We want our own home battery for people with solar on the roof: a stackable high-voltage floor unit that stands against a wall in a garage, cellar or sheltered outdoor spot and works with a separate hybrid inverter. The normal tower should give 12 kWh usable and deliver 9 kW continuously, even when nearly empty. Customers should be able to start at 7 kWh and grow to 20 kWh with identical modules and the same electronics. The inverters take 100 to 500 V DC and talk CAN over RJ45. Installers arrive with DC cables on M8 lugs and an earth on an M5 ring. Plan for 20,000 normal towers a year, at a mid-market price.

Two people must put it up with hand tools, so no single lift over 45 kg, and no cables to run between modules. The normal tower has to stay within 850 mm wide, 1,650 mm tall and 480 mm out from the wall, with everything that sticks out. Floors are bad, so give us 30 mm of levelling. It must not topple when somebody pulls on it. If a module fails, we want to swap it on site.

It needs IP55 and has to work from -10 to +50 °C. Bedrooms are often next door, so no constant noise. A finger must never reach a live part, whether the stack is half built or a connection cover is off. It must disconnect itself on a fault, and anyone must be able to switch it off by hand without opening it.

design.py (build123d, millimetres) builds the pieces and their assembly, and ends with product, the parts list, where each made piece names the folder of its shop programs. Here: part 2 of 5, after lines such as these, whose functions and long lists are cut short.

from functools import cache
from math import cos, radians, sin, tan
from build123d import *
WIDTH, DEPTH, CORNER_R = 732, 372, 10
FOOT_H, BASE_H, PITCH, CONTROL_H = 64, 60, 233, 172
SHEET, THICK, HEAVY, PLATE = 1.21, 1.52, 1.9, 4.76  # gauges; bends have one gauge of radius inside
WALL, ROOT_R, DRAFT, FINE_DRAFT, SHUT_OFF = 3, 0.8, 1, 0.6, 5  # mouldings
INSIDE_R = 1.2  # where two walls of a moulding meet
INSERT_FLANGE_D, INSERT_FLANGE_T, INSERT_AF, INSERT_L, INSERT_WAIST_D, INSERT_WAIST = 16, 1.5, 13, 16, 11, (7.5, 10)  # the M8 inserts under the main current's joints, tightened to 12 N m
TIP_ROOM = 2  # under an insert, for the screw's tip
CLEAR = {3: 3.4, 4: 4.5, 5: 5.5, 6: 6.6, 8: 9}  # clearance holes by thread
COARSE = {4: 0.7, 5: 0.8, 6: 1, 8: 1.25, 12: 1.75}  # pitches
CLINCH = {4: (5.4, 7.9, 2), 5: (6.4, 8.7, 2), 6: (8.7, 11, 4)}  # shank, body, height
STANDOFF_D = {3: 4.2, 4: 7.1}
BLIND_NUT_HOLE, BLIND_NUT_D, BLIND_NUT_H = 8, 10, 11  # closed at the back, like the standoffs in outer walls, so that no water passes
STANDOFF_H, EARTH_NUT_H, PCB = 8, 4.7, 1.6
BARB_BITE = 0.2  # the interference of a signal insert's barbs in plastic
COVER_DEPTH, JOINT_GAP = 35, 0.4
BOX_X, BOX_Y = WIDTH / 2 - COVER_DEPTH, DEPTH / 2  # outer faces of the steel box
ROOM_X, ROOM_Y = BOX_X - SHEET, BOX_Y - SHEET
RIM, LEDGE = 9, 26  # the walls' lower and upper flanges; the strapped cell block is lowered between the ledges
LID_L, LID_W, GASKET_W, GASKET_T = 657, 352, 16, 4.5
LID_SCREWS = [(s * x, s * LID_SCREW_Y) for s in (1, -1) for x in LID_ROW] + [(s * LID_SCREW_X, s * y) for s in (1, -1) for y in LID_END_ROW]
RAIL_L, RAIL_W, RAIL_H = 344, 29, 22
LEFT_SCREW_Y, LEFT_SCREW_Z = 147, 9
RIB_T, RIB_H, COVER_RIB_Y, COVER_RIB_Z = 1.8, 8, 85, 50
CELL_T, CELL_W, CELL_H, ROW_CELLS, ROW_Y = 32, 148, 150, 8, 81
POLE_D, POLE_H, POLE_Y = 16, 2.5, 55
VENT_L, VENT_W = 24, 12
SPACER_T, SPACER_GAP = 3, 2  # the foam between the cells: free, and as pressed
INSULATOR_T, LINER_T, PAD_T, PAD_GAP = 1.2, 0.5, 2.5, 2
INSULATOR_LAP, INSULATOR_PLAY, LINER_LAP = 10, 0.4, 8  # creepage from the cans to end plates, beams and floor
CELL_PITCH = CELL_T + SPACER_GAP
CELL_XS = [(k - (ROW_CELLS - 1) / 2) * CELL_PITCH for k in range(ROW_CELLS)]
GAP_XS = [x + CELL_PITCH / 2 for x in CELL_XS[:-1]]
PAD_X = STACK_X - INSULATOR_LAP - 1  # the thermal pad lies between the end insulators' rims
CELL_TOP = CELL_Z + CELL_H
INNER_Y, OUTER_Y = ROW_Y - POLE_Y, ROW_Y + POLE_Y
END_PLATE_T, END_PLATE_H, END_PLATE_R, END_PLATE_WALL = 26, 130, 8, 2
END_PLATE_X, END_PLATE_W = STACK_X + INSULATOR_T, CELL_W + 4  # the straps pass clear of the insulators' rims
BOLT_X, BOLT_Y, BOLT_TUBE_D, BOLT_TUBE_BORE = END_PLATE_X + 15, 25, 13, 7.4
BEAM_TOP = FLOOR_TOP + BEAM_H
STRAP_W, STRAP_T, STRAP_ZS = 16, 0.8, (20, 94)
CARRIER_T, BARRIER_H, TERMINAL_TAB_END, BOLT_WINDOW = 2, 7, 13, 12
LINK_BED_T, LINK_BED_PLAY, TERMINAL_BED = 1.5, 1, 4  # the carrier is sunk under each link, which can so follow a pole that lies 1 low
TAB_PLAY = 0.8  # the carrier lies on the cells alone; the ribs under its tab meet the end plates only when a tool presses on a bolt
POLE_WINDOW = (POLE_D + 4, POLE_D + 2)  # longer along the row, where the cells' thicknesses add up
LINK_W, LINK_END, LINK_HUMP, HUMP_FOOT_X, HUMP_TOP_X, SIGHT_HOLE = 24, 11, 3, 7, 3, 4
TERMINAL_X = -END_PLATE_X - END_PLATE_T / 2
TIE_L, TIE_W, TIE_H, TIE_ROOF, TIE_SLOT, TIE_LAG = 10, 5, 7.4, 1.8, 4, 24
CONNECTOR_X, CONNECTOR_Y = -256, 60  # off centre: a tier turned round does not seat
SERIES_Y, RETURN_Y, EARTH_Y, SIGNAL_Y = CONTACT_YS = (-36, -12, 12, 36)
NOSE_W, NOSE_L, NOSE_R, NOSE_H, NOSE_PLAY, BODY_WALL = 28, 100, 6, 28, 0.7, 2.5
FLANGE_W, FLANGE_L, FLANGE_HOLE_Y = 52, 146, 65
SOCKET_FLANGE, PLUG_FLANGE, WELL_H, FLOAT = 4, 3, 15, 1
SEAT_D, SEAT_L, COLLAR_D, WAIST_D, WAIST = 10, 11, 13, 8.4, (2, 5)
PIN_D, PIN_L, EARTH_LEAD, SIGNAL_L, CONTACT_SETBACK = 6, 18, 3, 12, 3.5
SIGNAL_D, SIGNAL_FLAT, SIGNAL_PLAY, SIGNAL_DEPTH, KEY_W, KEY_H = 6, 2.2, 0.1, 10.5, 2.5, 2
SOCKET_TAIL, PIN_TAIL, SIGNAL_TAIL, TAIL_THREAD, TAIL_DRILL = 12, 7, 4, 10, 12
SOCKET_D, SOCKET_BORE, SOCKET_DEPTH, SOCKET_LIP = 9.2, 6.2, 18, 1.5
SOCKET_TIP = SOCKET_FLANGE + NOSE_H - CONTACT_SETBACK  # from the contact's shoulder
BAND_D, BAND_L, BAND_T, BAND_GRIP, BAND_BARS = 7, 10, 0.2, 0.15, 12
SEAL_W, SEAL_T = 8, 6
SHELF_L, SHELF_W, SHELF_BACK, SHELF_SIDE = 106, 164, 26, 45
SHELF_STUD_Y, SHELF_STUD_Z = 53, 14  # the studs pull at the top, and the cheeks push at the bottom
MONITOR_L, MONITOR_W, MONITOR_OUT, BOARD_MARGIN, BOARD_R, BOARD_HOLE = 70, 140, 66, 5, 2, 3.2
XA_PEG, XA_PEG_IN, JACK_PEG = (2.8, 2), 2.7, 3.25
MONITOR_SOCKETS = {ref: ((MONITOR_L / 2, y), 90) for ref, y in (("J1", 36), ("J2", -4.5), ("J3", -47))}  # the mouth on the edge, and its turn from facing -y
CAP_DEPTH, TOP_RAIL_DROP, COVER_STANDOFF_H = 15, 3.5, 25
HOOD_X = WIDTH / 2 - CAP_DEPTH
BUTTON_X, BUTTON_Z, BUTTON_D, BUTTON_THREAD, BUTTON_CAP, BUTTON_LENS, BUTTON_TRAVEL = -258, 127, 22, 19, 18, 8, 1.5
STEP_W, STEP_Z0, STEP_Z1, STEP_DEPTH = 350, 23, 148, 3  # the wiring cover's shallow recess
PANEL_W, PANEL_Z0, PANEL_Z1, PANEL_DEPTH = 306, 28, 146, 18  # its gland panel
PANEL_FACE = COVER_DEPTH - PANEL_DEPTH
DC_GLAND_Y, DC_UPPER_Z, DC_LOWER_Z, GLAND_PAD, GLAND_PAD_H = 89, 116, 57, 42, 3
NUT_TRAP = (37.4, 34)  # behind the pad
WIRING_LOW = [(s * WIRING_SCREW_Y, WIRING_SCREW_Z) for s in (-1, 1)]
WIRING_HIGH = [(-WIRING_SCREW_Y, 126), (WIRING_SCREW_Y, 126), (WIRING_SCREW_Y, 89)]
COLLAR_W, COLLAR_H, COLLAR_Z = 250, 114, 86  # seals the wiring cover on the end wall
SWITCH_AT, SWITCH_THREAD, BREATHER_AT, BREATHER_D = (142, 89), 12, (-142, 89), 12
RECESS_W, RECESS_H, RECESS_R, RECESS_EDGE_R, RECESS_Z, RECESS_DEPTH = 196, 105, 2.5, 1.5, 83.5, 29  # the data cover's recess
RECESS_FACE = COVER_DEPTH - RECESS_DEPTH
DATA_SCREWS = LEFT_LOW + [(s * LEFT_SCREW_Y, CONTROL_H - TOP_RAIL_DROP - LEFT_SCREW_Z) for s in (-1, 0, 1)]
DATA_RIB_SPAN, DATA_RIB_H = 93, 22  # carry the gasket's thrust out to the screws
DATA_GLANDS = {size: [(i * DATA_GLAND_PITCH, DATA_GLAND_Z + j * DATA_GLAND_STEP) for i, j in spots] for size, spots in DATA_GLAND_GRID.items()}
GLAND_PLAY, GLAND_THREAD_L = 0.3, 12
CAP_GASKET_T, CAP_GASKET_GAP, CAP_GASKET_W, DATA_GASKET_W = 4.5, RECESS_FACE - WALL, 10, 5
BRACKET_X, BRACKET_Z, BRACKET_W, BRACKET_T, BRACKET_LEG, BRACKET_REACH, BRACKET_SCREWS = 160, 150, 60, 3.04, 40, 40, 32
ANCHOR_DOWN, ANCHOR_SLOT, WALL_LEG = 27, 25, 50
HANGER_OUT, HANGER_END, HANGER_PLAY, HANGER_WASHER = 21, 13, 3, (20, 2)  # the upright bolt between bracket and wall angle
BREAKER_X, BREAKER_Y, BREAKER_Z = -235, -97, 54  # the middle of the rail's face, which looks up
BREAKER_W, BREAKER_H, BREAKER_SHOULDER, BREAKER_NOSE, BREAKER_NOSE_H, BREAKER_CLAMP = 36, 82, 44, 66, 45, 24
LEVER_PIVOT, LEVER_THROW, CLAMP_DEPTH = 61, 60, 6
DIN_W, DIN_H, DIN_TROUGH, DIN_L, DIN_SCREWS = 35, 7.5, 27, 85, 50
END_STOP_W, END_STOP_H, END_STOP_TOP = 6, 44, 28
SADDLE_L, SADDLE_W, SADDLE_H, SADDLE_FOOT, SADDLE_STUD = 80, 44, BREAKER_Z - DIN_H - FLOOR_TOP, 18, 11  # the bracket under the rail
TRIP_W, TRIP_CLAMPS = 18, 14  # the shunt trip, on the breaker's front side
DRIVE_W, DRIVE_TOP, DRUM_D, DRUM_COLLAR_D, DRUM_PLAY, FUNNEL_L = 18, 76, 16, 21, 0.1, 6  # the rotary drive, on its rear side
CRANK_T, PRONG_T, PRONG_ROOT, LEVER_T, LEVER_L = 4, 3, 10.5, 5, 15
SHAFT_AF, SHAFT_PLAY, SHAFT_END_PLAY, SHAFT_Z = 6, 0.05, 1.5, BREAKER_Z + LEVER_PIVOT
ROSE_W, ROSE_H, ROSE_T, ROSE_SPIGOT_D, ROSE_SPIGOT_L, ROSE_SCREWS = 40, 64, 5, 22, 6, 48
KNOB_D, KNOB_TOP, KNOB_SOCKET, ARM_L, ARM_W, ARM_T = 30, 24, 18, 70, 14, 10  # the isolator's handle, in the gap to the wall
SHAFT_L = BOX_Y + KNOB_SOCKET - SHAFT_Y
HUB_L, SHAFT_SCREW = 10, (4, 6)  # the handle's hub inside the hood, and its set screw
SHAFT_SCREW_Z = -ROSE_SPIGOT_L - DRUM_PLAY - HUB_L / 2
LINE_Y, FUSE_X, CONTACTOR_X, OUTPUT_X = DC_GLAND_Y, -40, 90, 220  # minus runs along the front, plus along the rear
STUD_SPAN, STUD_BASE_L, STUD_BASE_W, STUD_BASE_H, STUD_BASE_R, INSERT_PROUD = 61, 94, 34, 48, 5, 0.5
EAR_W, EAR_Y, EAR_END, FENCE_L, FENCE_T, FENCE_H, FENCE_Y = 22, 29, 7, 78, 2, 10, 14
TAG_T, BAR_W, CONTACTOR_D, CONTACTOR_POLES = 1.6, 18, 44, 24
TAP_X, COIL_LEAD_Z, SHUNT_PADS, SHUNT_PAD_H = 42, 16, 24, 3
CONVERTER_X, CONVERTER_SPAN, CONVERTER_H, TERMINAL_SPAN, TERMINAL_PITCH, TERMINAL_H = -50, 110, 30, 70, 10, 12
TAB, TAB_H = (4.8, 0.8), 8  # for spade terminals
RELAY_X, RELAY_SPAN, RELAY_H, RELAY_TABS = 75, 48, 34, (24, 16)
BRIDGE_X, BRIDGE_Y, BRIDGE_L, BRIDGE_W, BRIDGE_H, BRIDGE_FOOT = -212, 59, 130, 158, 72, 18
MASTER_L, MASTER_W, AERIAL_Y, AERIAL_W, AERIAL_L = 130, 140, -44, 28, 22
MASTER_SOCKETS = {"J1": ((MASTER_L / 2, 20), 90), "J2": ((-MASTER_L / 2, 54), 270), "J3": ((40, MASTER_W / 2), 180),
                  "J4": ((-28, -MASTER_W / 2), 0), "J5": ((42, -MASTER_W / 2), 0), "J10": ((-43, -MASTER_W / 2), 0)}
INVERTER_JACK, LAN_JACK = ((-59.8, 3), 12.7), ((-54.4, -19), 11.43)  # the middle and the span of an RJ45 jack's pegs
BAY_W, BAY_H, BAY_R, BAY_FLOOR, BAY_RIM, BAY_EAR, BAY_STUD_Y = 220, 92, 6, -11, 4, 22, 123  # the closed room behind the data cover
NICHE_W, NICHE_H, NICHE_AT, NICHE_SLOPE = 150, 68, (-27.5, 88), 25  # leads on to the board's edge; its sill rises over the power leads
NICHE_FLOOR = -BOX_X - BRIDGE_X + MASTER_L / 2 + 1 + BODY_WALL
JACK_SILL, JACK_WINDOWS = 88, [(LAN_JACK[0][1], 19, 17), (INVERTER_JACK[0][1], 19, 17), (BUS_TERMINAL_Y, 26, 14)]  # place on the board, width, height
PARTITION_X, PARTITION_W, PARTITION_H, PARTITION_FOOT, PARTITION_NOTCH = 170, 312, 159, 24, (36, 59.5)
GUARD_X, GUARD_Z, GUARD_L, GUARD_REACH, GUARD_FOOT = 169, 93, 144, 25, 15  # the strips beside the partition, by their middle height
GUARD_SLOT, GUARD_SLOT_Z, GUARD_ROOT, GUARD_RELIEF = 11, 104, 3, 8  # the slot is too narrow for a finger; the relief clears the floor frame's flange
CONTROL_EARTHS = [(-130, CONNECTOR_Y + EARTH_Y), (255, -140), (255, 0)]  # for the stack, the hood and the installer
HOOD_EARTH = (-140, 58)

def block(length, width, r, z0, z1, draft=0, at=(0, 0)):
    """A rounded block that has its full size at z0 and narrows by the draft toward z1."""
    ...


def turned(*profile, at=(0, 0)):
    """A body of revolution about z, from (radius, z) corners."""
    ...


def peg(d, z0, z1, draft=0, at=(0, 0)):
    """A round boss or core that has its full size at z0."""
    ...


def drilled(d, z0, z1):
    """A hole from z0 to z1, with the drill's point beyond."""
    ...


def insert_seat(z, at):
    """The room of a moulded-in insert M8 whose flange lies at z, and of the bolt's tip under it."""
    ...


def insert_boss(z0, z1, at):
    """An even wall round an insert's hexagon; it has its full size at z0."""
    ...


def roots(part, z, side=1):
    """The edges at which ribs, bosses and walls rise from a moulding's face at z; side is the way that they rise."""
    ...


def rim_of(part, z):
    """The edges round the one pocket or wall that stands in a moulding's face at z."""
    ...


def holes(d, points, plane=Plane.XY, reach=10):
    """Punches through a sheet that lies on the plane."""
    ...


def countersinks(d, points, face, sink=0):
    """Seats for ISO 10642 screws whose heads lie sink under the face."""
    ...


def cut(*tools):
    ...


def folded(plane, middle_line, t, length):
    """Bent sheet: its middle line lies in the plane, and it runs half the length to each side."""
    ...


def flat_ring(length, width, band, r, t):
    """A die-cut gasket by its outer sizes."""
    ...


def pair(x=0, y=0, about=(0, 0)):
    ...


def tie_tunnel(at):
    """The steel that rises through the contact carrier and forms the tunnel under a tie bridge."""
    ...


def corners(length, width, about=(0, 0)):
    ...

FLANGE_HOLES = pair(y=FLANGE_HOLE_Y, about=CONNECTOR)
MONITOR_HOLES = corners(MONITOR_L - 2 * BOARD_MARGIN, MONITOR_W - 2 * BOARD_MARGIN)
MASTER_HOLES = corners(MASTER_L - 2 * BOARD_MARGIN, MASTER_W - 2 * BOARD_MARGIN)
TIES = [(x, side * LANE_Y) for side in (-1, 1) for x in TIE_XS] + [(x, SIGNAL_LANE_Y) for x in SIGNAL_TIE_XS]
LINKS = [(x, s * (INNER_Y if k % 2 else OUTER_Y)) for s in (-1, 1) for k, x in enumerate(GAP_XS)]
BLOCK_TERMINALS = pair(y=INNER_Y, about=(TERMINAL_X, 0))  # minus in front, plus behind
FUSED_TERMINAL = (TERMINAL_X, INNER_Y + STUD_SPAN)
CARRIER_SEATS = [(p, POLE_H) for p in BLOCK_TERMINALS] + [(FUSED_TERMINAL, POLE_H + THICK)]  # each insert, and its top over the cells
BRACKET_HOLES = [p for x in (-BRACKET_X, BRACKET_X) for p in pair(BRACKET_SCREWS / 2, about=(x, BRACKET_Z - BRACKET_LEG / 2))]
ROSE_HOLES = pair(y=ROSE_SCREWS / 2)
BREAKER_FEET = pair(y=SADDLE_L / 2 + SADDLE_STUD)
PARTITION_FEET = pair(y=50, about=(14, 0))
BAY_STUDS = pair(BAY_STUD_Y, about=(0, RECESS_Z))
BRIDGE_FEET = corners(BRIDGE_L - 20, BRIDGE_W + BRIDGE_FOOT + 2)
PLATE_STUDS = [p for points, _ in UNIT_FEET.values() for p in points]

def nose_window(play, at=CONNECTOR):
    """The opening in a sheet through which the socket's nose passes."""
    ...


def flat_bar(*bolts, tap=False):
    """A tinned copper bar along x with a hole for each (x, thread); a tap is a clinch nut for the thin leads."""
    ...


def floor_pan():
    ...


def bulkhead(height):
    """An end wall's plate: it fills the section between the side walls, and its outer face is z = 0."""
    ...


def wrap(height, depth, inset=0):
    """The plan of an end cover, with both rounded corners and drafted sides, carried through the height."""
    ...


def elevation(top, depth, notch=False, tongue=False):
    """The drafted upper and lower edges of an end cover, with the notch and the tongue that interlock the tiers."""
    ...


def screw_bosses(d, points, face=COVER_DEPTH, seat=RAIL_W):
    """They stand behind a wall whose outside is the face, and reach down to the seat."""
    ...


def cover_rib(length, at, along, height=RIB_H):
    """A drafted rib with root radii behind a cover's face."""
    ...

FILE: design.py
# ================================================================ Cell block
def make_cell():
    """Plus is the pole at +y."""
    with BuildPart() as part:
        add(block(CELL_T, CELL_W, 2, 0, CELL_H))
        add([peg(POLE_D, CELL_H, CELL_H + POLE_H, at=p) for p in pair(y=POLE_Y)])
        cut(block(VENT_W, VENT_L, 5, CELL_H, CELL_H - 0.8), peg(3, CELL_H + POLE_H, CELL_H + 1.5, at=(0, POLE_Y)))
    return part.part


def make_cell_spacer():
    return block(CELL_H - 6, CELL_W - 6, 3, 0, SPACER_T)


def insulator_room(grown):
    """The inside of an end insulator, grown by a wall and carried on past its open top."""
    out = INSULATOR_PLAY + INSULATOR_LAP * tan(radians(DRAFT)) + grown
    with BuildPart() as part:
        add(block(CELL_W + 2 * out, 2 * (CELL_H + out), 1 + grown, -INSULATOR_LAP, grown, DRAFT, (0, CELL_H)))
        fillet(part.edges().group_by(Axis.Z)[-1], INSULATOR_PLAY + grown)
    return part.part


def insulator_mouth():
    """What lies over an end insulator's open top, where the mould's halves shut on a slope."""
    return block(2 * CELL_W, 2 * CELL_H, 0, INSULATOR_T, -INSULATOR_LAP, -SHUT_OFF, (0, 2 * CELL_H))


def make_end_insulator():
    """A cap on the end cell, whose face is z = 0 and whose foot is y = 0; its rim laps both sides and the bottom, with closed corners."""
    with BuildPart() as part:
        add(insulator_room(INSULATOR_T))
        cut(insulator_room(0), insulator_mouth())
    return part.part


def make_floor_liner():
    """One sheet under the cell block and up both its sides, so that no joint lies between the cans and the housing.
    The film is bowed by hand to pass between the ledges, and springs flat on the floor."""
    y, half = ROW_Y + CELL_W / 2 + LINER_LAP, LINER_T / 2
    return folded(Plane.YZ, [(-y, CELL_H), (-y, half), (y, half), (y, CELL_H)], LINER_T, 2 * END_PLATE_X + 1)


def make_thermal_pad():
    return block(2 * PAD_X, 2 * ROW_Y + CELL_W, 3, 0, PAD_T)


def make_end_plate():
    """A hollow extrusion: the face x = 0 presses the cells, and two tubes take the bolts."""
    wall, bolts = END_PLATE_WALL, pair(y=BOLT_Y, about=(BOLT_X - END_PLATE_X, 0))
    with BuildSketch() as outline:
        Rectangle(END_PLATE_T, END_PLATE_W, align=(Align.MIN, Align.CENTER))
        fillet(outline.vertices().group_by(Axis.X)[-1], END_PLATE_R)
    with BuildSketch() as voids:
        add(outline.sketch)
        offset(amount=-wall)
        with Locations(*bolts):
            Rectangle(2 * END_PLATE_T, wall, mode=Mode.SUBTRACT)
            Circle(BOLT_TUBE_D / 2, mode=Mode.SUBTRACT)
    with BuildPart() as part:
        with BuildSketch() as section:
            add(outline.sketch)
            fillet(section.vertices().group_by(Axis.X)[0], 1)
            add(voids.sketch, mode=Mode.SUBTRACT)
            with Locations(*bolts):
                Circle(BOLT_TUBE_BORE / 2, mode=Mode.SUBTRACT)
        extrude(amount=END_PLATE_H)
    return part.part


def make_strap():
    return flat_ring(2 * (END_PLATE_X + END_PLATE_T + STRAP_T), END_PLATE_W + 2 * STRAP_T, STRAP_T, END_PLATE_R + STRAP_T, STRAP_W)


def link_bed(span, at, turn=0):
    """The hollow in the contact carrier under a link of that span, or under the welded end of a terminal."""
    sides = (span + 2 * (LINK_END + LINK_BED_PLAY), LINK_W + 2 * LINK_BED_PLAY)
    return Pos(*at) * Rot(0, 0, turn) * block(*sides, 2, CARRIER_T, LINK_BED_T, SHUT_OFF)


def make_contact_carrier():
    """Lies on both rows: open over poles and vents, with a bed under each link, barriers between the links, tie bridges and three seats for the cables and the fuse."""
    length, width, top = 2 * END_PLATE_X, 2 * ROW_Y + CELL_W, CARRIER_T + BARRIER_H
    barriers = [(x, s * (OUTER_Y if k % 2 else INNER_Y)) for s in (-1, 1) for k, x in enumerate(GAP_XS)]
    rim_y, stand = width / 2 - RIB_T - ROOT_R, BEAM_TOP + END_PLATE_H + TAB_PLAY - CELL_TOP
    with BuildPart() as part:
        with BuildSketch():
            RectangleRounded(length, width, 4)
            with Locations((-END_PLATE_X, STUD_SPAN / 2)):
                RectangleRounded(2 * END_PLATE_T, STUD_SPAN + 2 * (INNER_Y + TERMINAL_TAB_END), 4)
            with Locations((-BOLT_X, ROW_Y - BOLT_Y)):
                Circle(BOLT_WINDOW / 2, mode=Mode.SUBTRACT)
            with Locations(*[(x, s * y) for x in CELL_XS for y in (INNER_Y, OUTER_Y) for s in (-1, 1)]):
                SlotOverall(*POLE_WINDOW, mode=Mode.SUBTRACT)
            with GridLocations(CELL_PITCH, 2 * ROW_Y, ROW_CELLS, 2):
                RectangleRounded(VENT_W + 4, VENT_L + 4, 7, mode=Mode.SUBTRACT)
        extrude(amount=CARRIER_T)
        add([block(RIB_T, LINK_W + 2, 0, CARRIER_T, top, DRAFT, p) for p in barriers])
        add([block(length - 10, RIB_T, 0, CARRIER_T, top, DRAFT, p) for p in pair(y=rim_y)])
        add(block(length - END_PLATE_T, RIB_T, 0, CARRIER_T, top, DRAFT, (-CELL_PITCH, 0)))
        add([insert_boss(0, z - INSERT_L - TIP_ROOM - BODY_WALL, p) for p, z in CARRIER_SEATS])
        add(insert_boss(CARRIER_T, CARRIER_T + THICK, FUSED_TERMINAL))
        fillet(roots(part, CARRIER_T) + roots(part, 0, -1), ROOT_R)
        cut(*[link_bed(CELL_PITCH, p) for p in LINKS], link_bed(2 * INNER_Y, (CELL_XS[-1], 0), 90))
        cut(*[link_bed(TERMINAL_BED, (CELL_XS[0] - TERMINAL_BED / 2, y)) for _, y in BLOCK_TERMINALS])
        add([block(END_PLATE_T - 1, RIB_T, 0, 0, stand, DRAFT, p) for p, _ in CARRIER_SEATS])
        add([block(TIE_L, TIE_W, 0, CARRIER_T, TIE_H, DRAFT, p) for p in TIES])
        cut(*map(tie_tunnel, TIES), *[insert_seat(z, p) for p, z in CARRIER_SEATS])
    return part.part


def humped_link(span):
    """Joins two poles; the hump gives as the cells swell, and the holes show the welder the poles."""
    end, low, high = span / 2 + LINK_END, THICK / 2, THICK / 2 + LINK_HUMP
    with BuildPart() as part:
        add(folded(Plane.XZ, [(-end, low), (-HUMP_FOOT_X, low), (-HUMP_TOP_X, high), (HUMP_TOP_X, high), (HUMP_FOOT_X, low), (end, low)], THICK, LINK_W))
        cut(holes(SIGHT_HOLE, pair(span / 2)))
    return part.part


def make_cell_link():
    return humped_link(CELL_PITCH)


def make_cross_link():
    return humped_link(2 * INNER_Y)


def make_end_terminal():
    span = CELL_XS[0] - TERMINAL_X
    with BuildPart() as part:
        add(block(span + 2 * LINK_END, LINK_W, 3, 0, THICK, at=(span / 2, 0)))
        cut(holes(CLEAR[8], [(0, 0)]), holes(SIGHT_HOLE, [(span, 0)]))
    return part.part


# ================================================================ Stacking connector, shelves and monitor board
def keyway(z0, z1):
    """The notch in the rim of the signal insert's seat that lines up its poles."""
    return block(KEY_W + 2 * SIGNAL_PLAY, SEAT_D, 0, z0, z1, at=(0, SIGNAL_Y - SEAT_D / 2))


@cache
def make_socket_body():
    """z = 0 is the top of the flange; it is moulded round its three contacts, which end behind finger-safe holes."""
    roof, ways = NOSE_H - BODY_WALL, [(0, y) for y in CONTACT_YS]
    seat_end, tip, mouth = SEAT_L - SOCKET_FLANGE, NOSE_H - CONTACT_SETBACK, PIN_D / 2 + 0.5
    with BuildPart() as part:
        add(block(NOSE_W, NOSE_L, NOSE_R, 0, NOSE_H, DRAFT))
        chamfer(part.edges().group_by(Axis.Z)[-1], 1.5)
        add(block(FLANGE_W, FLANGE_L, 8, -SOCKET_FLANGE, 0, DRAFT))
        cut(block(NOSE_W - 2 * BODY_WALL, NOSE_L - 2 * BODY_WALL, NOSE_R - BODY_WALL, -SOCKET_FLANGE, roof, DRAFT))
        add([peg(SEAT_D + 2 * BODY_WALL, roof, -SOCKET_FLANGE, FINE_DRAFT, p) for p in ways])
        fillet(roots(part, roof, -1), ROOT_R)
        fillet(roots(part, 0), NOSE_PLAY)
        cut(*[Pos(*p, -SOCKET_FLANGE) * turned(*waisted(socket_outline())) for p in ways[:3]])
        cut(turned((0, -SOCKET_FLANGE), (SEAT_D / 2, -SOCKET_FLANGE), (SEAT_D / 2, seat_end), (SEAT_D / 2 - 0.2, roof), (0, roof), at=ways[3]))
        cut(*[turned((0, tip), (mouth, tip), (mouth, NOSE_H - 1), (mouth + 1, NOSE_H), (0, NOSE_H), at=p) for p in ways])
        cut(keyway(-SOCKET_FLANGE, KEY_H - SOCKET_FLANGE), holes(CLEAR[4], pair(y=FLANGE_HOLE_Y)))
    return part.part


@cache
def make_plug_body():
    """z = 0 is the underside of the flange, which floats on two standoffs; the well takes the nose of the tier below. It is moulded round its three pins."""
    ways, well = [(0, y) for y in CONTACT_YS], (NOSE_W + 0.2, NOSE_L + 0.2, NOSE_R)
    with BuildPart() as part:
        add(block(FLANGE_W, FLANGE_L, 8, 0, PLUG_FLANGE, DRAFT))
        add(block(well[0] + 2 * BODY_WALL, well[1] + 2 * BODY_WALL, NOSE_R + BODY_WALL, 0, WELL_H + BODY_WALL, DRAFT))
        add([peg(SEAT_D + 2 * BODY_WALL, WELL_H, WELL_H + SEAT_L, DRAFT, p) for p in ways])
        cut(block(*well, 0, WELL_H, DRAFT), block(well[0] + 2, well[1] + 2, NOSE_R + 1, 0, 2, 45))
        fillet(roots(part, PLUG_FLANGE) + roots(part, WELL_H + BODY_WALL), ROOT_R)
        fillet(roots(part, WELL_H, -1), INSIDE_R)
        cut(*[Pos(*p, WELL_H + SEAT_L) * Rot(180, 0, 0) * turned(*waisted(pin_outline(PIN_L))) for p in ways[:3]])
        cut(holes(SEAT_D, ways[3:], reach=30), keyway(WELL_H + SEAT_L, WELL_H + SEAT_L - KEY_H), holes(STANDOFF_D[4] + 2 * FLOAT, pair(y=FLANGE_HOLE_Y)))
    return part.part


def contact_root(tail):
    """The collar and the seat of a contact, as corners for turned(); z = 0 is the collar's shoulder.
    The seat is knurled against the torque of the contact's screw."""
    seat = SEAT_D / 2
    return [(0, -tail), (COLLAR_D / 2 - 0.4, -tail), (COLLAR_D / 2, 0.4 - tail), (COLLAR_D / 2, 0), (seat + 0.5, 0), (seat, 0.5), (seat, SEAT_L)]


def waisted(outline):
    """A contact's outline with the groove that the body's plastic fills, which locks it against mating and pulling."""
    seat, waist, (low, high) = SEAT_D / 2, WAIST_D / 2, WAIST
    k = outline.index((seat, SEAT_L))
    return [*outline[:k], (seat, low), (waist, low), (waist, high), (seat, high), *outline[k:]]


def socket_outline():
    r = SOCKET_D / 2
    return [*contact_root(SOCKET_TAIL), (r, SEAT_L + 1), (r, SOCKET_TIP - 0.3), (r - 0.3, SOCKET_TIP), (0, SOCKET_TIP)]


def pin_outline(length):
    r, tip = PIN_D / 2, SEAT_L + length
    return [*contact_root(PIN_TAIL), (r, SEAT_L), (r, tip - 2), (r - 1, tip), (0, tip)]


def tapped_contact(outline):
    """A contact with the thread M5 for a cable's lug in its tail."""
    tail = outline[0][1]
    with BuildPart() as part:
        add(turned(*waisted(outline)))
        cut(peg(5, tail, tail + TAIL_THREAD), drilled(5 - COARSE[5], tail, tail + TAIL_DRILL))
    return part.part


@cache
def make_socket_contact():
    """The bore guides the pin; its recess holds the contact band."""
    r, lip = SOCKET_BORE / 2, SOCKET_TIP - SOCKET_LIP
    with BuildPart() as part:
        add(tapped_contact(socket_outline()))
        cut(drilled(SOCKET_BORE, SOCKET_TIP, SOCKET_TIP - SOCKET_DEPTH), peg(BAND_D, lip, lip - BAND_L))
        cut(turned((0, SOCKET_TIP), (r + 0.5, SOCKET_TIP), (0, SOCKET_TIP - r - 0.5)))
    return part.part


@cache
def make_contact_band():
    """A slit, waisted spring band: its bars are drawn into the pin by what they give. z = 0 is its waist."""
    rim, waist, end = BAND_D / 2, PIN_D / 2 - BAND_GRIP + BAND_T, BAND_L / 2 - 0.1
    back = [(rim, -end), (rim, 1 - end), (waist, -0.5), (waist, 0.5), (rim, end - 1), (rim, end)]
    with BuildPart() as part:
        add(turned(*back, *((r - BAND_T, z) for r, z in reversed(back))))
        with PolarLocations(0, BAND_BARS // 2, angular_range=180):
            cut(block(2 * BAND_D, 0.4, 0, 1.2 - end, end - 1.2))
    return part.part


@cache
def make_power_pin():
    return tapped_contact(pin_outline(PIN_L))


@cache
def make_earth_pin():
    """Longer, so that it mates first."""
    return tapped_contact(pin_outline(PIN_L + EARTH_LEAD))


def barbed_root():
    """The collar and the three barbs of a signal insert, as corners for turned()."""
    crest = (SEAT_D + BARB_BITE) / 2
    barbs = [corner for z in (1, 4, 7) for corner in ((crest - 0.4, z), (crest, z), (crest, z + 1.5))]
    return [*contact_root(SIGNAL_TAIL)[:4], (crest - 0.4, 0), *barbs, (crest - 0.5, SEAT_L)]


def signal_key():
    """The lug on a signal insert's collar."""
    return block(KEY_W, BODY_WALL, 0, -SIGNAL_TAIL, KEY_H - 2 * SIGNAL_PLAY, at=(0, -COLLAR_D / 2))


def signal_nose(play, z0, z1):
    """The round nose with its polarising flat, or with play the room for it."""
    with BuildPart() as part:
        add(peg(SIGNAL_D + 2 * play, z0, z1))
        split(bisect_by=Plane.XZ.offset(SIGNAL_FLAT + play), keep=Keep.BOTTOM)
    return part.part


@cache
def make_signal_socket():
    tip = SOCKET_FLANGE + NOSE_H - BODY_WALL
    with BuildPart() as part:
        add([turned(*barbed_root(), (4.5, tip), (0, tip)), signal_key()])
        cut(signal_nose(SIGNAL_PLAY, tip, tip - SIGNAL_DEPTH))
    return part.part


@cache
def make_signal_plug():
    """Its nose enters the socket by 8.3, and its four poles close over the last 4, after the pins."""
    with BuildPart() as part:
        add([turned(*barbed_root(), (0, SEAT_L)), signal_key(), signal_nose(0, SEAT_L, SEAT_L + SIGNAL_L)])
        chamfer(part.edges().group_by(Axis.Z)[-1], 0.6)
    return part.part


@cache
def make_connector_seal():
    return flat_ring(NOSE_W + 2 * SEAL_W + 1, NOSE_L + 2 * SEAL_W + 1, SEAL_W, NOSE_R + SEAL_W, SEAL_T)


def shelf():
    """A console with two stiffening cheeks; x = 0 lies on the end wall, z = 0 is its top."""
    half, start = SHEET / 2, 3 * SHEET
    y = SHELF_W / 2 - half
    with BuildPart() as part:
        add(folded(Plane.YZ.offset((SHELF_L + start) / 2), [(-y, -SHELF_SIDE), (-y, -half), (y, -half), (y, -SHELF_SIDE)], SHEET, SHELF_L - start))
        add(folded(Plane.XZ, [(half, -SHELF_BACK), (half, -half), (start, -half)], SHEET, SHELF_W - 2 * start))
        add([block(start, SHEET, 0, -SHELF_SIDE, -2 * start, at=p) for p in pair(y=y, about=(start / 2, 0))])  # the cheeks bear on the wall
        cut(holes(CLEAR[5], pair(SHELF_STUD_Y, about=(0, -SHELF_STUD_Z)), Plane.YZ))
    return part.part


def make_socket_shelf():
    middle = (ROOM_X + CONNECTOR_X, 0)
    with BuildPart() as part:
        add(shelf())
        cut(nose_window(1, middle), holes(CLINCH[4][0], pair(y=FLANGE_HOLE_Y, about=middle)))
    return part.part


def make_board_shelf():
    with BuildPart() as part:
        add(shelf())
        cut(holes(STANDOFF_D[3], [(MONITOR_OUT + x, y) for x, y in MONITOR_HOLES]))
    return part.part


def bare_board(length, width, points, sockets, jacks=()):
    """With the holes for its screws, and for the locating pegs of its JST XA sockets and RJ45 jacks."""
    with BuildPart() as part:
        with BuildSketch():
            RectangleRounded(length, width, BOARD_R)
            with Locations(*points):
                Circle(BOARD_HOLE / 2, mode=Mode.SUBTRACT)
            with Locations(*[Pos(*mouth) * Rot(0, 0, turn) * Pos(0, XA_PEG_IN) for mouth, turn in sockets.values()]):
                SlotOverall(*XA_PEG, mode=Mode.SUBTRACT)
            for middle, span in jacks:
                with Locations(*pair(y=span / 2, about=middle)):
                    Circle(JACK_PEG / 2, mode=Mode.SUBTRACT)
        extrude(amount=PCB)
    return part.part


def make_monitor_board():
    """Measures and balances sixteen cells, and reports over an isolated daisy chain."""
    return bare_board(MONITOR_L, MONITOR_W, MONITOR_HOLES, MONITOR_SOCKETS)


# ================================================================ Control unit: housing
def make_hood():
    y, half = BOX_Y - SHEET / 2, SHEET / 2
    rear, shaft = Plane.XZ.offset(-BOX_Y), (BREAKER_X, SHAFT_Z)
    with BuildPart() as part:
        add(folded(Plane.YZ, [(RIM - BOX_Y, half), (-y, half), (-y, CONTROL_H - half), (y, CONTROL_H - half), (y, half), (BOX_Y - RIM, half)], SHEET, 2 * HOOD_X))
        cut(holes(BUTTON_THREAD + 0.2, [(BUTTON_X, BUTTON_Z)], Plane.XZ.offset(BOX_Y)))
        cut(holes(BLIND_NUT_HOLE, BRACKET_HOLES + pair(y=ROSE_SCREWS / 2, about=shaft), rear))
        cut(holes(ROSE_SPIGOT_D + 0.5, [shaft], rear))
    return part.part


def make_side_guard():
    """Welded inside the hood, it closes the gap beside the partition to a finger; its slot passes the cover switch's lead.
    The foot lies on the hood at z = 0, and y = 0 is the middle of the height."""
    half = SHEET / 2
    with BuildPart() as part:
        add(folded(Plane.XZ, [(GUARD_FOOT, -half), (half, -half), (half, -GUARD_REACH)], SHEET, GUARD_L))
        cut(block(2 * GUARD_FOOT + 2, 2 * GUARD_RELIEF, 0, -GUARD_ROOT, 1, at=(0, -GUARD_L / 2)))
        cut(block(10, GUARD_SLOT, 0, -GUARD_ROOT, -GUARD_REACH - 1, at=(0, GUARD_SLOT_Z - GUARD_Z)))
    return part.part


def make_floor_frame():
    """The mounting plate seals against it from below"""
    with BuildPart() as part:
        add(floor_pan())
        cut(block(LID_L - 2 * GASKET_W, LID_W - 2 * GASKET_W, 2, -5, 5), holes(STANDOFF_D[4], [(x, -y) for x, y in LID_SCREWS]))
    return part.part


def make_wiring_wall():
    with BuildPart() as part:
        add(bulkhead(CONTROL_H))
        cut(block(COLLAR_W - WALL - CAP_GASKET_W, COLLAR_H - WALL - CAP_GASKET_W, 4, -5, 5, at=(0, COLLAR_Z)))
        cut(holes(STANDOFF_D[4], WIRING_HIGH), holes(BREATHER_D + GLAND_PLAY, [BREATHER_AT]), holes(SWITCH_THREAD + GLAND_PLAY, [SWITCH_AT]), holes(5, [HOOD_EARTH]))
    return part.part


def make_data_wall():
    with BuildPart() as part:
        add(bulkhead(CONTROL_H))
        cut(block(RECESS_W + 4 - 2 * CAP_GASKET_W, RECESS_H + 4 - 2 * CAP_GASKET_W, 4, -5, 5, at=(0, RECESS_Z)), holes(4, BAY_STUDS))
    return part.part


def control_cap(notch):
    """The shell that both ends of the control unit share."""
    rim = COVER_DEPTH - CAP_DEPTH
    with BuildPart() as room:
        add(wrap(CONTROL_H, CAP_DEPTH, WALL))
        add(elevation(CONTROL_H - WALL, CAP_DEPTH), mode=Mode.INTERSECT)
        fillet(room.faces().sort_by(Axis.Y)[-1].edges().filter_by_position(Axis.Z, rim + 1, COVER_DEPTH), INSIDE_R)
    with BuildPart() as part:
        add(wrap(CONTROL_H + 1, CAP_DEPTH))
        add(elevation(CONTROL_H, CAP_DEPTH, notch), mode=Mode.INTERSECT)
        fillet(part.faces().sort_by(Axis.Y)[-1].edges().filter_by_position(Axis.Z, rim + 1, COVER_DEPTH + 1), 2 * SHEET)
        cut(room.part)
    return part.part

def make_wiring_cover():
    """The right cap: a stepped recess with four glands; its collar seals round the opening in the end wall."""
    step_at, step_h, step_face = (0, (STEP_Z0 + STEP_Z1) / 2), STEP_Z1 - STEP_Z0, COVER_DEPTH - STEP_DEPTH
    panel_at, panel_h = (0, (PANEL_Z0 + PANEL_Z1) / 2), PANEL_Z1 - PANEL_Z0
    back, pad_at = PANEL_FACE - WALL, (-DC_GLAND_Y, DC_UPPER_Z)
    with BuildPart() as part:
        add(control_cap(notch=False))
        add(block(STEP_W + 2 * WALL, step_h + 2 * WALL - 1, 4, COVER_DEPTH - 2, step_face - WALL, DRAFT, step_at))
        fillet(part.edges(Select.NEW), INSIDE_R)
        add(block(PANEL_W + 2 * WALL, panel_h + 2 * WALL, 5, step_face - WALL, back, DRAFT, panel_at))
        fillet(rim_of(part, step_face - WALL), INSIDE_R)
        add(block(COLLAR_W, COLLAR_H, 8, back, CAP_GASKET_GAP, DRAFT, (0, COLLAR_Z)))
        cut(block(COLLAR_W - 2 * BODY_WALL, COLLAR_H - 2 * BODY_WALL, 8 - BODY_WALL, CAP_GASKET_GAP, back, DRAFT, (0, COLLAR_Z)))
        cut(block(STEP_W, step_h, 1.5, COVER_DEPTH, step_face, DRAFT, step_at), block(PANEL_W, panel_h, 2, step_face, PANEL_FACE, DRAFT, panel_at))
        add(block(GLAND_PAD, GLAND_PAD, 2, PANEL_FACE, PANEL_FACE + GLAND_PAD_H, DRAFT, pad_at))
        fillet(roots(part, PANEL_FACE) + roots(part, step_face) + roots(part, back, -1), ROOT_R)
        cut(block(*NUT_TRAP, 1, back, back + GLAND_PAD_H, DRAFT, pad_at))
        add(screw_bosses(4, WIRING_LOW) + screw_bosses(4, WIRING_HIGH, step_face, COVER_STANDOFF_H - SHEET))
        cut(*countersinks(4, WIRING_LOW, COVER_DEPTH), *countersinks(4, WIRING_HIGH, step_face))
        for thread, z in ((25, DC_UPPER_Z), (32, DC_LOWER_Z)):  # gland holes M25 and M32
            cut(holes(thread + GLAND_PLAY, pair(DC_GLAND_Y, about=(0, z)), Plane.XY.offset(PANEL_FACE), WALL))
    return part.part


def make_data_cover():
    """The left cap: a deep recess with five glands; its back seals on the end wall."""
    middle, back = (0, RECESS_Z), RECESS_FACE - WALL
    with BuildPart() as ribs:
        add([cover_rib(DEPTH, p, (1, 0), DATA_RIB_H) for p in pair(y=DATA_RIB_SPAN / 2, about=middle)])
        add([cover_rib(2 * (RECESS_Z - RAIL_H - 1), p, (0, 1), DATA_RIB_H / 2) for p in pair(LEFT_SCREW_Y, about=middle)])
        add(wrap(CONTROL_H, CAP_DEPTH - 1, 1) + block(DEPTH - 4 * WALL, CONTROL_H, 0, COVER_DEPTH - CAP_DEPTH + 1, 0, 45, middle), mode=Mode.INTERSECT)
        cut(block(RECESS_W + WALL, RECESS_H + WALL, 0, 0, COVER_DEPTH, at=middle))
    with BuildPart() as part:
        add(control_cap(notch=True))
        add(block(RECESS_W + 2 * WALL, RECESS_H + 2 * WALL, RECESS_R + WALL, COVER_DEPTH - 1, back, DRAFT, middle))
        cut(block(RECESS_W, RECESS_H, RECESS_R, COVER_DEPTH, RECESS_FACE, DRAFT, middle))
        fillet(rim_of(part, COVER_DEPTH), RECESS_EDGE_R)
        fillet(rim_of(part, COVER_DEPTH - WALL) + roots(part, RECESS_FACE), INSIDE_R)
        add([ribs.part, *screw_bosses(4, DATA_SCREWS)])
        cut(*countersinks(4, DATA_SCREWS, COVER_DEPTH))
        cut(*[holes(thread + GLAND_PLAY, points) for thread, points in DATA_GLANDS.items()])  # gland holes M25, M20 and M16
    return part.part


def bay_room(grown):
    """The data bay's inside, grown by a wall: a shallow tray, and the niche that leads on to the sockets."""
    depth = BAY_FLOOR - NICHE_FLOOR + grown
    lean, rise = depth * tan(radians(DRAFT)), depth * tan(radians(NICHE_SLOPE))
    width, height = NICHE_W + 2 * grown, NICHE_H + 2 * grown
    with BuildPart() as part:
        with BuildSketch(Plane.XY.offset(BAY_FLOOR)):
            with Locations(NICHE_AT):
                RectangleRounded(width, height, BAY_R + grown)
        with BuildSketch(Plane.XY.offset(NICHE_FLOOR - grown)):
            with Locations((NICHE_AT[0], NICHE_AT[1] + (rise - lean) / 2)):
                RectangleRounded(width - 2 * lean, height - rise - lean, BAY_R + grown)
        loft(ruled=True)
        fillet(part.edges().group_by(Axis.Z)[0], ROOT_R + grown)
        add(block(BAY_W + 2 * grown, BAY_H + 2 * grown, BAY_R + grown, -SHEET, BAY_FLOOR - grown, DRAFT, (0, RECESS_Z)))
        fillet(part.faces().filter_by(Plane.XY).sort_by(Axis.Z)[1].outer_wire().edges(), ROOT_R + grown)
        fillet(rim_of(part, BAY_FLOOR - grown), INSIDE_R + BODY_WALL - grown)
    return part.part


def make_data_bay():
    """Closes the opening in the data wall from inside: only the three data sockets show in it"""
    with BuildPart() as part:
        add([bay_room(BODY_WALL), block(BAY_W + 2 * BAY_EAR, BAY_H + 2 * (BODY_WALL + BAY_RIM), BAY_R, -SHEET, -SHEET - BODY_WALL, DRAFT, (0, RECESS_Z))])
        fillet(roots(part, -SHEET - BODY_WALL, -1), ROOT_R)
        cut(bay_room(0), holes(CLEAR[5], BAY_STUDS))
        cut(*[block(width, height, 0.5, NICHE_FLOOR, NICHE_FLOOR - BODY_WALL, at=(-BRIDGE_Y - y, JACK_SILL + height / 2)) for y, width, height in JACK_WINDOWS])
    return part.part


def make_wiring_gasket():
    return flat_ring(COLLAR_W - WALL + CAP_GASKET_W, COLLAR_H - WALL + CAP_GASKET_W, CAP_GASKET_W, 12, CAP_GASKET_T)


def make_data_gasket():
    return flat_ring(RECESS_W + 4, RECESS_H + 4, DATA_GASKET_W, 6, CAP_GASKET_T)


def make_wall_bracket():
    """The hood's half of the hanger that holds the tower against tipping; its wide hole takes up the anchor's error"""
    half = BRACKET_T / 2
    with BuildPart() as part:
        add(folded(Plane.YZ, [(-BRACKET_LEG, half), (half, half), (half, HANGER_OUT + HANGER_END)], BRACKET_T, BRACKET_W))
        cut(holes(CLEAR[5], pair(BRACKET_SCREWS / 2, about=(0, -BRACKET_LEG / 2))), holes(6 + 2 * HANGER_PLAY, [(0, HANGER_OUT)], Plane.XZ))
    return part.part


def make_wall_angle():
    """The wall's half: an M8 anchor in its upright slot fixes it over the top module, before the control unit is set on"""
    half = BRACKET_T / 2
    with BuildPart() as part:
        add(folded(Plane.YZ, [(-WALL_LEG, BRACKET_REACH - half), (-half, BRACKET_REACH - half), (-half, HANGER_OUT - HANGER_END + HANGER_PLAY)], BRACKET_T, BRACKET_W))
        cut(holes(CLINCH[6][0], [(0, HANGER_OUT)], Plane.XZ))
        with BuildSketch(Plane.XY.offset(BRACKET_REACH)):
            with Locations((0, -ANCHOR_DOWN)):
                SlotOverall(ANCHOR_SLOT, CLEAR[8], rotation=90)
        extrude(amount=-BRACKET_T, mode=Mode.SUBTRACT)
    return part.part


# ================================================================ Control unit: electrics
def make_mounting_plate():
    with BuildPart() as part:
        add(block(LID_L, LID_W, 4, 0, SHEET))
        cut(nose_window(1.5), holes(STANDOFF_D[4], FLANGE_HOLES), holes(CLEAR[4] + 0.5, [(x, -y) for x, y in LID_SCREWS]))
        cut(holes(4, PLATE_STUDS), holes(5, CONTROL_EARTHS))
    return part.part


def make_breaker_bracket():
    """A saddle under the DIN rail: it lifts the lever's axis, and so the isolator's shaft, over the master board."""
    half, y = HEAVY / 2, (SADDLE_L - HEAVY) / 2
    toe, top = SADDLE_L / 2 + SADDLE_FOOT, SADDLE_H - half
    with BuildPart() as part:
        add(folded(Plane.YZ, [(-toe, half), (-y, half), (-y, top), (y, top), (y, half), (toe, half)], HEAVY, SADDLE_W))
        cut(holes(CLEAR[5], BREAKER_FEET), holes(CLINCH[4][0], pair(y=DIN_SCREWS / 2), Plane.XY.offset(top)))
    return part.part


def make_partition():
    """An earthed wall between the installer's terminals and the switchgear; only the two output bars pass it."""
    half, (notch_w, notch_h) = THICK / 2, PARTITION_NOTCH
    with BuildPart() as part:
        with BuildSketch(Plane.YZ):
            with Locations((0, (PARTITION_H + THICK) / 2)):
                RectangleRounded(PARTITION_W, PARTITION_H - THICK, 4)
            Rectangle(2 * LINE_Y + notch_w, 2 * notch_h, mode=Mode.SUBTRACT)
        extrude(amount=THICK)
        add(folded(Plane.XZ, [(half, notch_h), (half, half), (PARTITION_FOOT, half)], THICK, 2 * LINE_Y - notch_w))
        cut(holes(CLEAR[4], PARTITION_FEET))
    return part.part


def make_board_bridge():
    """Carries the master board over the stacking plug, in reach of the data cover; it is notched under the aerial."""
    y, half = (BRIDGE_W - SHEET) / 2, SHEET / 2
    toe = BRIDGE_W / 2 + BRIDGE_FOOT
    with BuildPart() as part:
        add(folded(Plane.YZ, [(-toe, half), (-y, half), (-y, BRIDGE_H - half), (y, BRIDGE_H - half), (y, half), (toe, half)], SHEET, BRIDGE_L))
        cut(holes(CLEAR[5], BRIDGE_FEET), holes(STANDOFF_D[3], MASTER_HOLES, Plane.XY.offset(BRIDGE_H)))
        cut(block(2 * AERIAL_L, AERIAL_W, 4, BRIDGE_H - 5, BRIDGE_H + 5, at=(-BRIDGE_L / 2, AERIAL_Y)))
    return part.part


def make_master_board():
    """Protection, charge estimate, coil drivers, insulation monitor, CAN, RS485, Ethernet and Wi-Fi."""
    return bare_board(MASTER_L, MASTER_W, MASTER_HOLES, MASTER_SOCKETS, (INVERTER_JACK, LAN_JACK))


def make_stud_base():
    """A strip fuse holder, 61 between its M8 inserts, whose flanges stand proud; it also carries the shunt and the two DC terminals."""
    top, inserts = STUD_BASE_H - INSERT_PROUD, pair(STUD_SPAN / 2)
    roof = top - WALL
    with BuildPart() as part:
        add([block(STUD_BASE_L, STUD_BASE_W, STUD_BASE_R, 0, top, DRAFT), block(EAR_W, 2 * (EAR_Y + EAR_END), STUD_BASE_R, 0, WALL, DRAFT)])
        cut(block(STUD_BASE_L - 2 * BODY_WALL, STUD_BASE_W - 2 * BODY_WALL, STUD_BASE_R - BODY_WALL, 0, roof, DRAFT))
        add([insert_boss(roof, roof - INSERT_L - TIP_ROOM + 1, p) for p in inserts])
        add([block(FENCE_L, FENCE_T, 0, top, top + FENCE_H, DRAFT, p) for p in pair(y=FENCE_Y)])
        fillet(roots(part, roof, -1) + roots(part, top) + roots(part, WALL), ROOT_R)
        cut(*[insert_seat(STUD_BASE_H, p) for p in inserts], holes(CLEAR[4], pair(y=EAR_Y)))
    return part.part


def make_link_bar():
    """From the fuse or the shunt to its contactor."""
    return flat_bar((0, 8), (CONTACTOR_X - CONTACTOR_POLES / 2 - FUSE_X - STUD_SPAN / 2, 5), tap=True)


def make_output_bar():
    """From a contactor to the terminal; the last bolt takes the installer's lug M8."""
    middle = OUTPUT_X - CONTACTOR_X - CONTACTOR_POLES / 2
    return flat_bar((0, 5), (middle - STUD_SPAN / 2, 8), (middle + STUD_SPAN / 2, 8), tap=True)


# ================================================================ Bought units
def make_din_rail():
    """DIN rail 35 x 7.5; z = 0 is the front of its lips."""
    with BuildPart() as part:
        add([block(DIN_L, DIN_W, 0, 0, -1), block(DIN_L, DIN_TROUGH, 0, 0, -DIN_H)])
        cut(block(DIN_L, DIN_TROUGH - 2, 0, 0, 1 - DIN_H))
        with BuildSketch():
            with Locations(*pair(DIN_SCREWS / 2)):
                SlotOverall(15, 5.3)
        extrude(amount=-DIN_H, mode=Mode.SUBTRACT)
    return part.part


def modular_case(width, height=BREAKER_H, top=BREAKER_SHOULDER):
    """A modular device with a DIN foot; z = 0 lies on the rail."""
    with BuildPart() as part:
        add(block(width, height, 1, -5, top))
        cut(block(width, DIN_W + 0.3, 0, 0, -1.2), block(width, DIN_W - 3, 0, -1.2, -5))
    return part.part


def make_rail_end_stop():
    """Its steel claws bite the lips of the DIN rail 35, so that shunt trip, breaker and drive stay together and on the isolator's shaft."""
    return modular_case(END_STOP_W, END_STOP_H, END_STOP_TOP)


def make_shunt_trip():
    """Its coil unlatches the breaker through the side of the case, on a pulse from the master board."""
    with BuildPart() as part:
        add(modular_case(TRIP_W))
        cut(holes(5, pair(y=TRIP_CLAMPS / 2, about=(0, BREAKER_CLAMP)), Plane.XZ.offset(-BREAKER_H / 2), CLAMP_DEPTH))
    return part.part


def make_breaker():
    """Two poles; the clamps' screws lie finger-safe at the bottom of their holes."""
    with BuildPart() as part:
        add([modular_case(BREAKER_W), block(BREAKER_W, BREAKER_NOSE_H, 1, BREAKER_SHOULDER, BREAKER_NOSE)])
        cut(block(BREAKER_W - 5.6, 18, 0, BREAKER_NOSE, LEVER_PIVOT), holes(8.2, [(0, LEVER_PIVOT)], Plane.YZ, BREAKER_W / 2 - 1))
        cut(holes(7, corners(BREAKER_W / 2, BREAKER_H - 18), Plane.XY.offset(BREAKER_SHOULDER), 5))
        for side in (-1, 1):
            cut(holes(9, pair(BREAKER_W / 4, about=(0, BREAKER_CLAMP)), Plane.XZ.offset(side * BREAKER_H / 2), CLAMP_DEPTH))
    return part.part


def make_breaker_lever():
    with BuildPart() as part:
        add(holes(8, [(0, 0)], Plane.YZ, BREAKER_W / 2 - 1.2))
        add(block(BREAKER_W - 6, LEVER_T, 1, 0, LEVER_L))
    return part.part


def make_breaker_drive():
    """Clips on the rail beside the breaker, which lies at +x, and carries the fork in line with the lever's pivot."""
    with BuildPart() as part:
        add([modular_case(DRIVE_W), block(DRIVE_W - CRANK_T, BREAKER_NOSE_H, 1, BREAKER_SHOULDER, DRIVE_TOP, at=(-CRANK_T / 2, 0))])
        cut(holes(DRUM_D, [(0, LEVER_PIVOT)], Plane.YZ, DRIVE_W))
    return part.part


def shaft_socket(mouth, floor):
    side = SHAFT_AF + 2 * SHAFT_PLAY
    return block(side, side, 0, mouth, floor)


def make_drive_fork():
    """Turns about z, and z = 0 is the breaker's side; the two prongs of its crank straddle the lever, and a funnel finds the shaft."""
    back, gap = -DRIVE_W - DRUM_PLAY, LEVER_T + 2 * SHAFT_PLAY
    crank = (DRUM_PLAY - CRANK_T, -2 * DRUM_PLAY)
    with BuildPart() as part:
        add([peg(DRUM_COLLAR_D, back - FUNNEL_L, back), peg(DRUM_D - 2 * DRUM_PLAY, back, crank[0]), peg(DRUM_COLLAR_D, *crank)])
        add(block(gap + 2 * PRONG_T, LEVER_L, 0, *crank, at=(0, LEVER_L / 2)))
        add([block(PRONG_T, LEVER_L - PRONG_ROOT, 0, crank[1], BREAKER_W / 2, at=p) for p in pair((gap + PRONG_T) / 2, about=(0, (LEVER_L + PRONG_ROOT) / 2))])
        cut(shaft_socket(back - FUNNEL_L, -CRANK_T), peg(DRUM_D, back - FUNNEL_L, back, 45))
    return part.part


def make_isolator_shaft():
    with BuildPart() as part:
        add(block(SHAFT_AF, SHAFT_AF, 0, 0, SHAFT_L))
        chamfer(part.edges().filter_by(Plane.XY), 0.8)
    return part.part


def make_isolator_rose():
    """The fixed part of the sealed handle, with its two stops inside; z = 0 lies on the hood."""
    with BuildPart() as part:
        add([block(ROSE_W, ROSE_H, 8, 0, ROSE_T), peg(ROSE_SPIGOT_D, 0, -ROSE_SPIGOT_L)])
        cut(holes(DRUM_D, [(0, 0)]), holes(CLEAR[5], ROSE_HOLES))
    return part.part


def make_isolator_handle():
    """Its arm lies along +x and reaches toward the tower's left corner: down is off, up is on."""
    under, over = -ROSE_SPIGOT_L - DRUM_PLAY, ROSE_T + DRUM_PLAY
    with BuildPart() as part:
        add([peg(KNOB_D, over, KNOB_TOP), block(ARM_L, ARM_W, 5, KNOB_TOP - ARM_T, KNOB_TOP, at=(ARM_L / 2, 0))])
        fillet(part.edges().group_by(Axis.Z)[-1], 2)
        add([peg(DRUM_D - 2 * DRUM_PLAY, under, over), peg(DRUM_COLLAR_D, under - HUB_L, under)])
        cut(shaft_socket(under - HUB_L, KNOB_SOCKET), holes(SHAFT_SCREW[0], [(0, SHAFT_SCREW_Z)], Plane.YZ.offset(DRUM_COLLAR_D / 2), DRUM_COLLAR_D / 2))
    return part.part


def footed(length, width, points):
    with BuildPart() as part:
        add(block(length, width, 4, 0, WALL))
        cut(holes(CLEAR[4], points))
    return part.part


def make_contactor():
    top, poles = STUD_BASE_H + TAG_T, pair(CONTACTOR_POLES / 2)
    with BuildPart() as part:
        add([footed(18, 2 * EAR_Y + 12, pair(y=EAR_Y)), peg(CONTACTOR_D, 0, top - 3), block(2, 32, 0, top - 3, top + 9)])
        add([peg(12, top - 3, top, at=p) for p in poles])
        add(block(6, 10, 1, COIL_LEAD_Z - 4, COIL_LEAD_Z + 4, at=(1 - CONTACTOR_D / 2, 0)))
        cut(*[peg(5, top, top - 10, at=p) for p in poles])
    return part.part


def tags():
    """The two bolted blades of a strip fuse 61."""
    with BuildPart() as part:
        add([block(26, BAR_W, 2, 0, TAG_T, at=p) for p in pair(STUD_SPAN / 2 - 3)])
        cut(holes(8.6, pair(STUD_SPAN / 2)))
    return part.part


def make_fuse():
    with BuildPart() as part:
        add([tags(), holes(20, [(0, 10.4)], Plane.YZ, 18)])
    return part.part


def make_shunt():
    with BuildPart() as part:
        add([tags(), block(30, BAR_W - 4, 0, 0.3, TAG_T)])
        add([block(4, 6, 0, TAG_T, TAG_T + SHUNT_PAD_H, at=p) for p in pair(SHUNT_PADS / 2)])
    return part.part


def make_converter():
    """Potted, with a push-in terminal block for the input at +x and one for the output."""
    top = CONVERTER_H + TERMINAL_H
    with BuildPart() as part:
        add([footed(CONVERTER_SPAN + 14, 60, pair(CONVERTER_SPAN / 2)), block(CONVERTER_SPAN - 20, 60, 3, WALL, CONVERTER_H)])
        add([block(12, 2 * TERMINAL_PITCH, 1, CONVERTER_H, top, at=p) for p in pair(TERMINAL_SPAN / 2)])
        cut(*[peg(5, top, top - 2, at=p) for p in corners(TERMINAL_SPAN, TERMINAL_PITCH)])
    return part.part


def make_precharge_relay():
    with BuildPart() as part:
        add([footed(16, RELAY_SPAN + 12, pair(y=RELAY_SPAN / 2)), block(40, 30, 2, 0, RELAY_H)])
        add([block(*TAB, 0, RELAY_H, RELAY_H + TAB_H, at=p) for p in corners(*RELAY_TABS)])
    return part.part
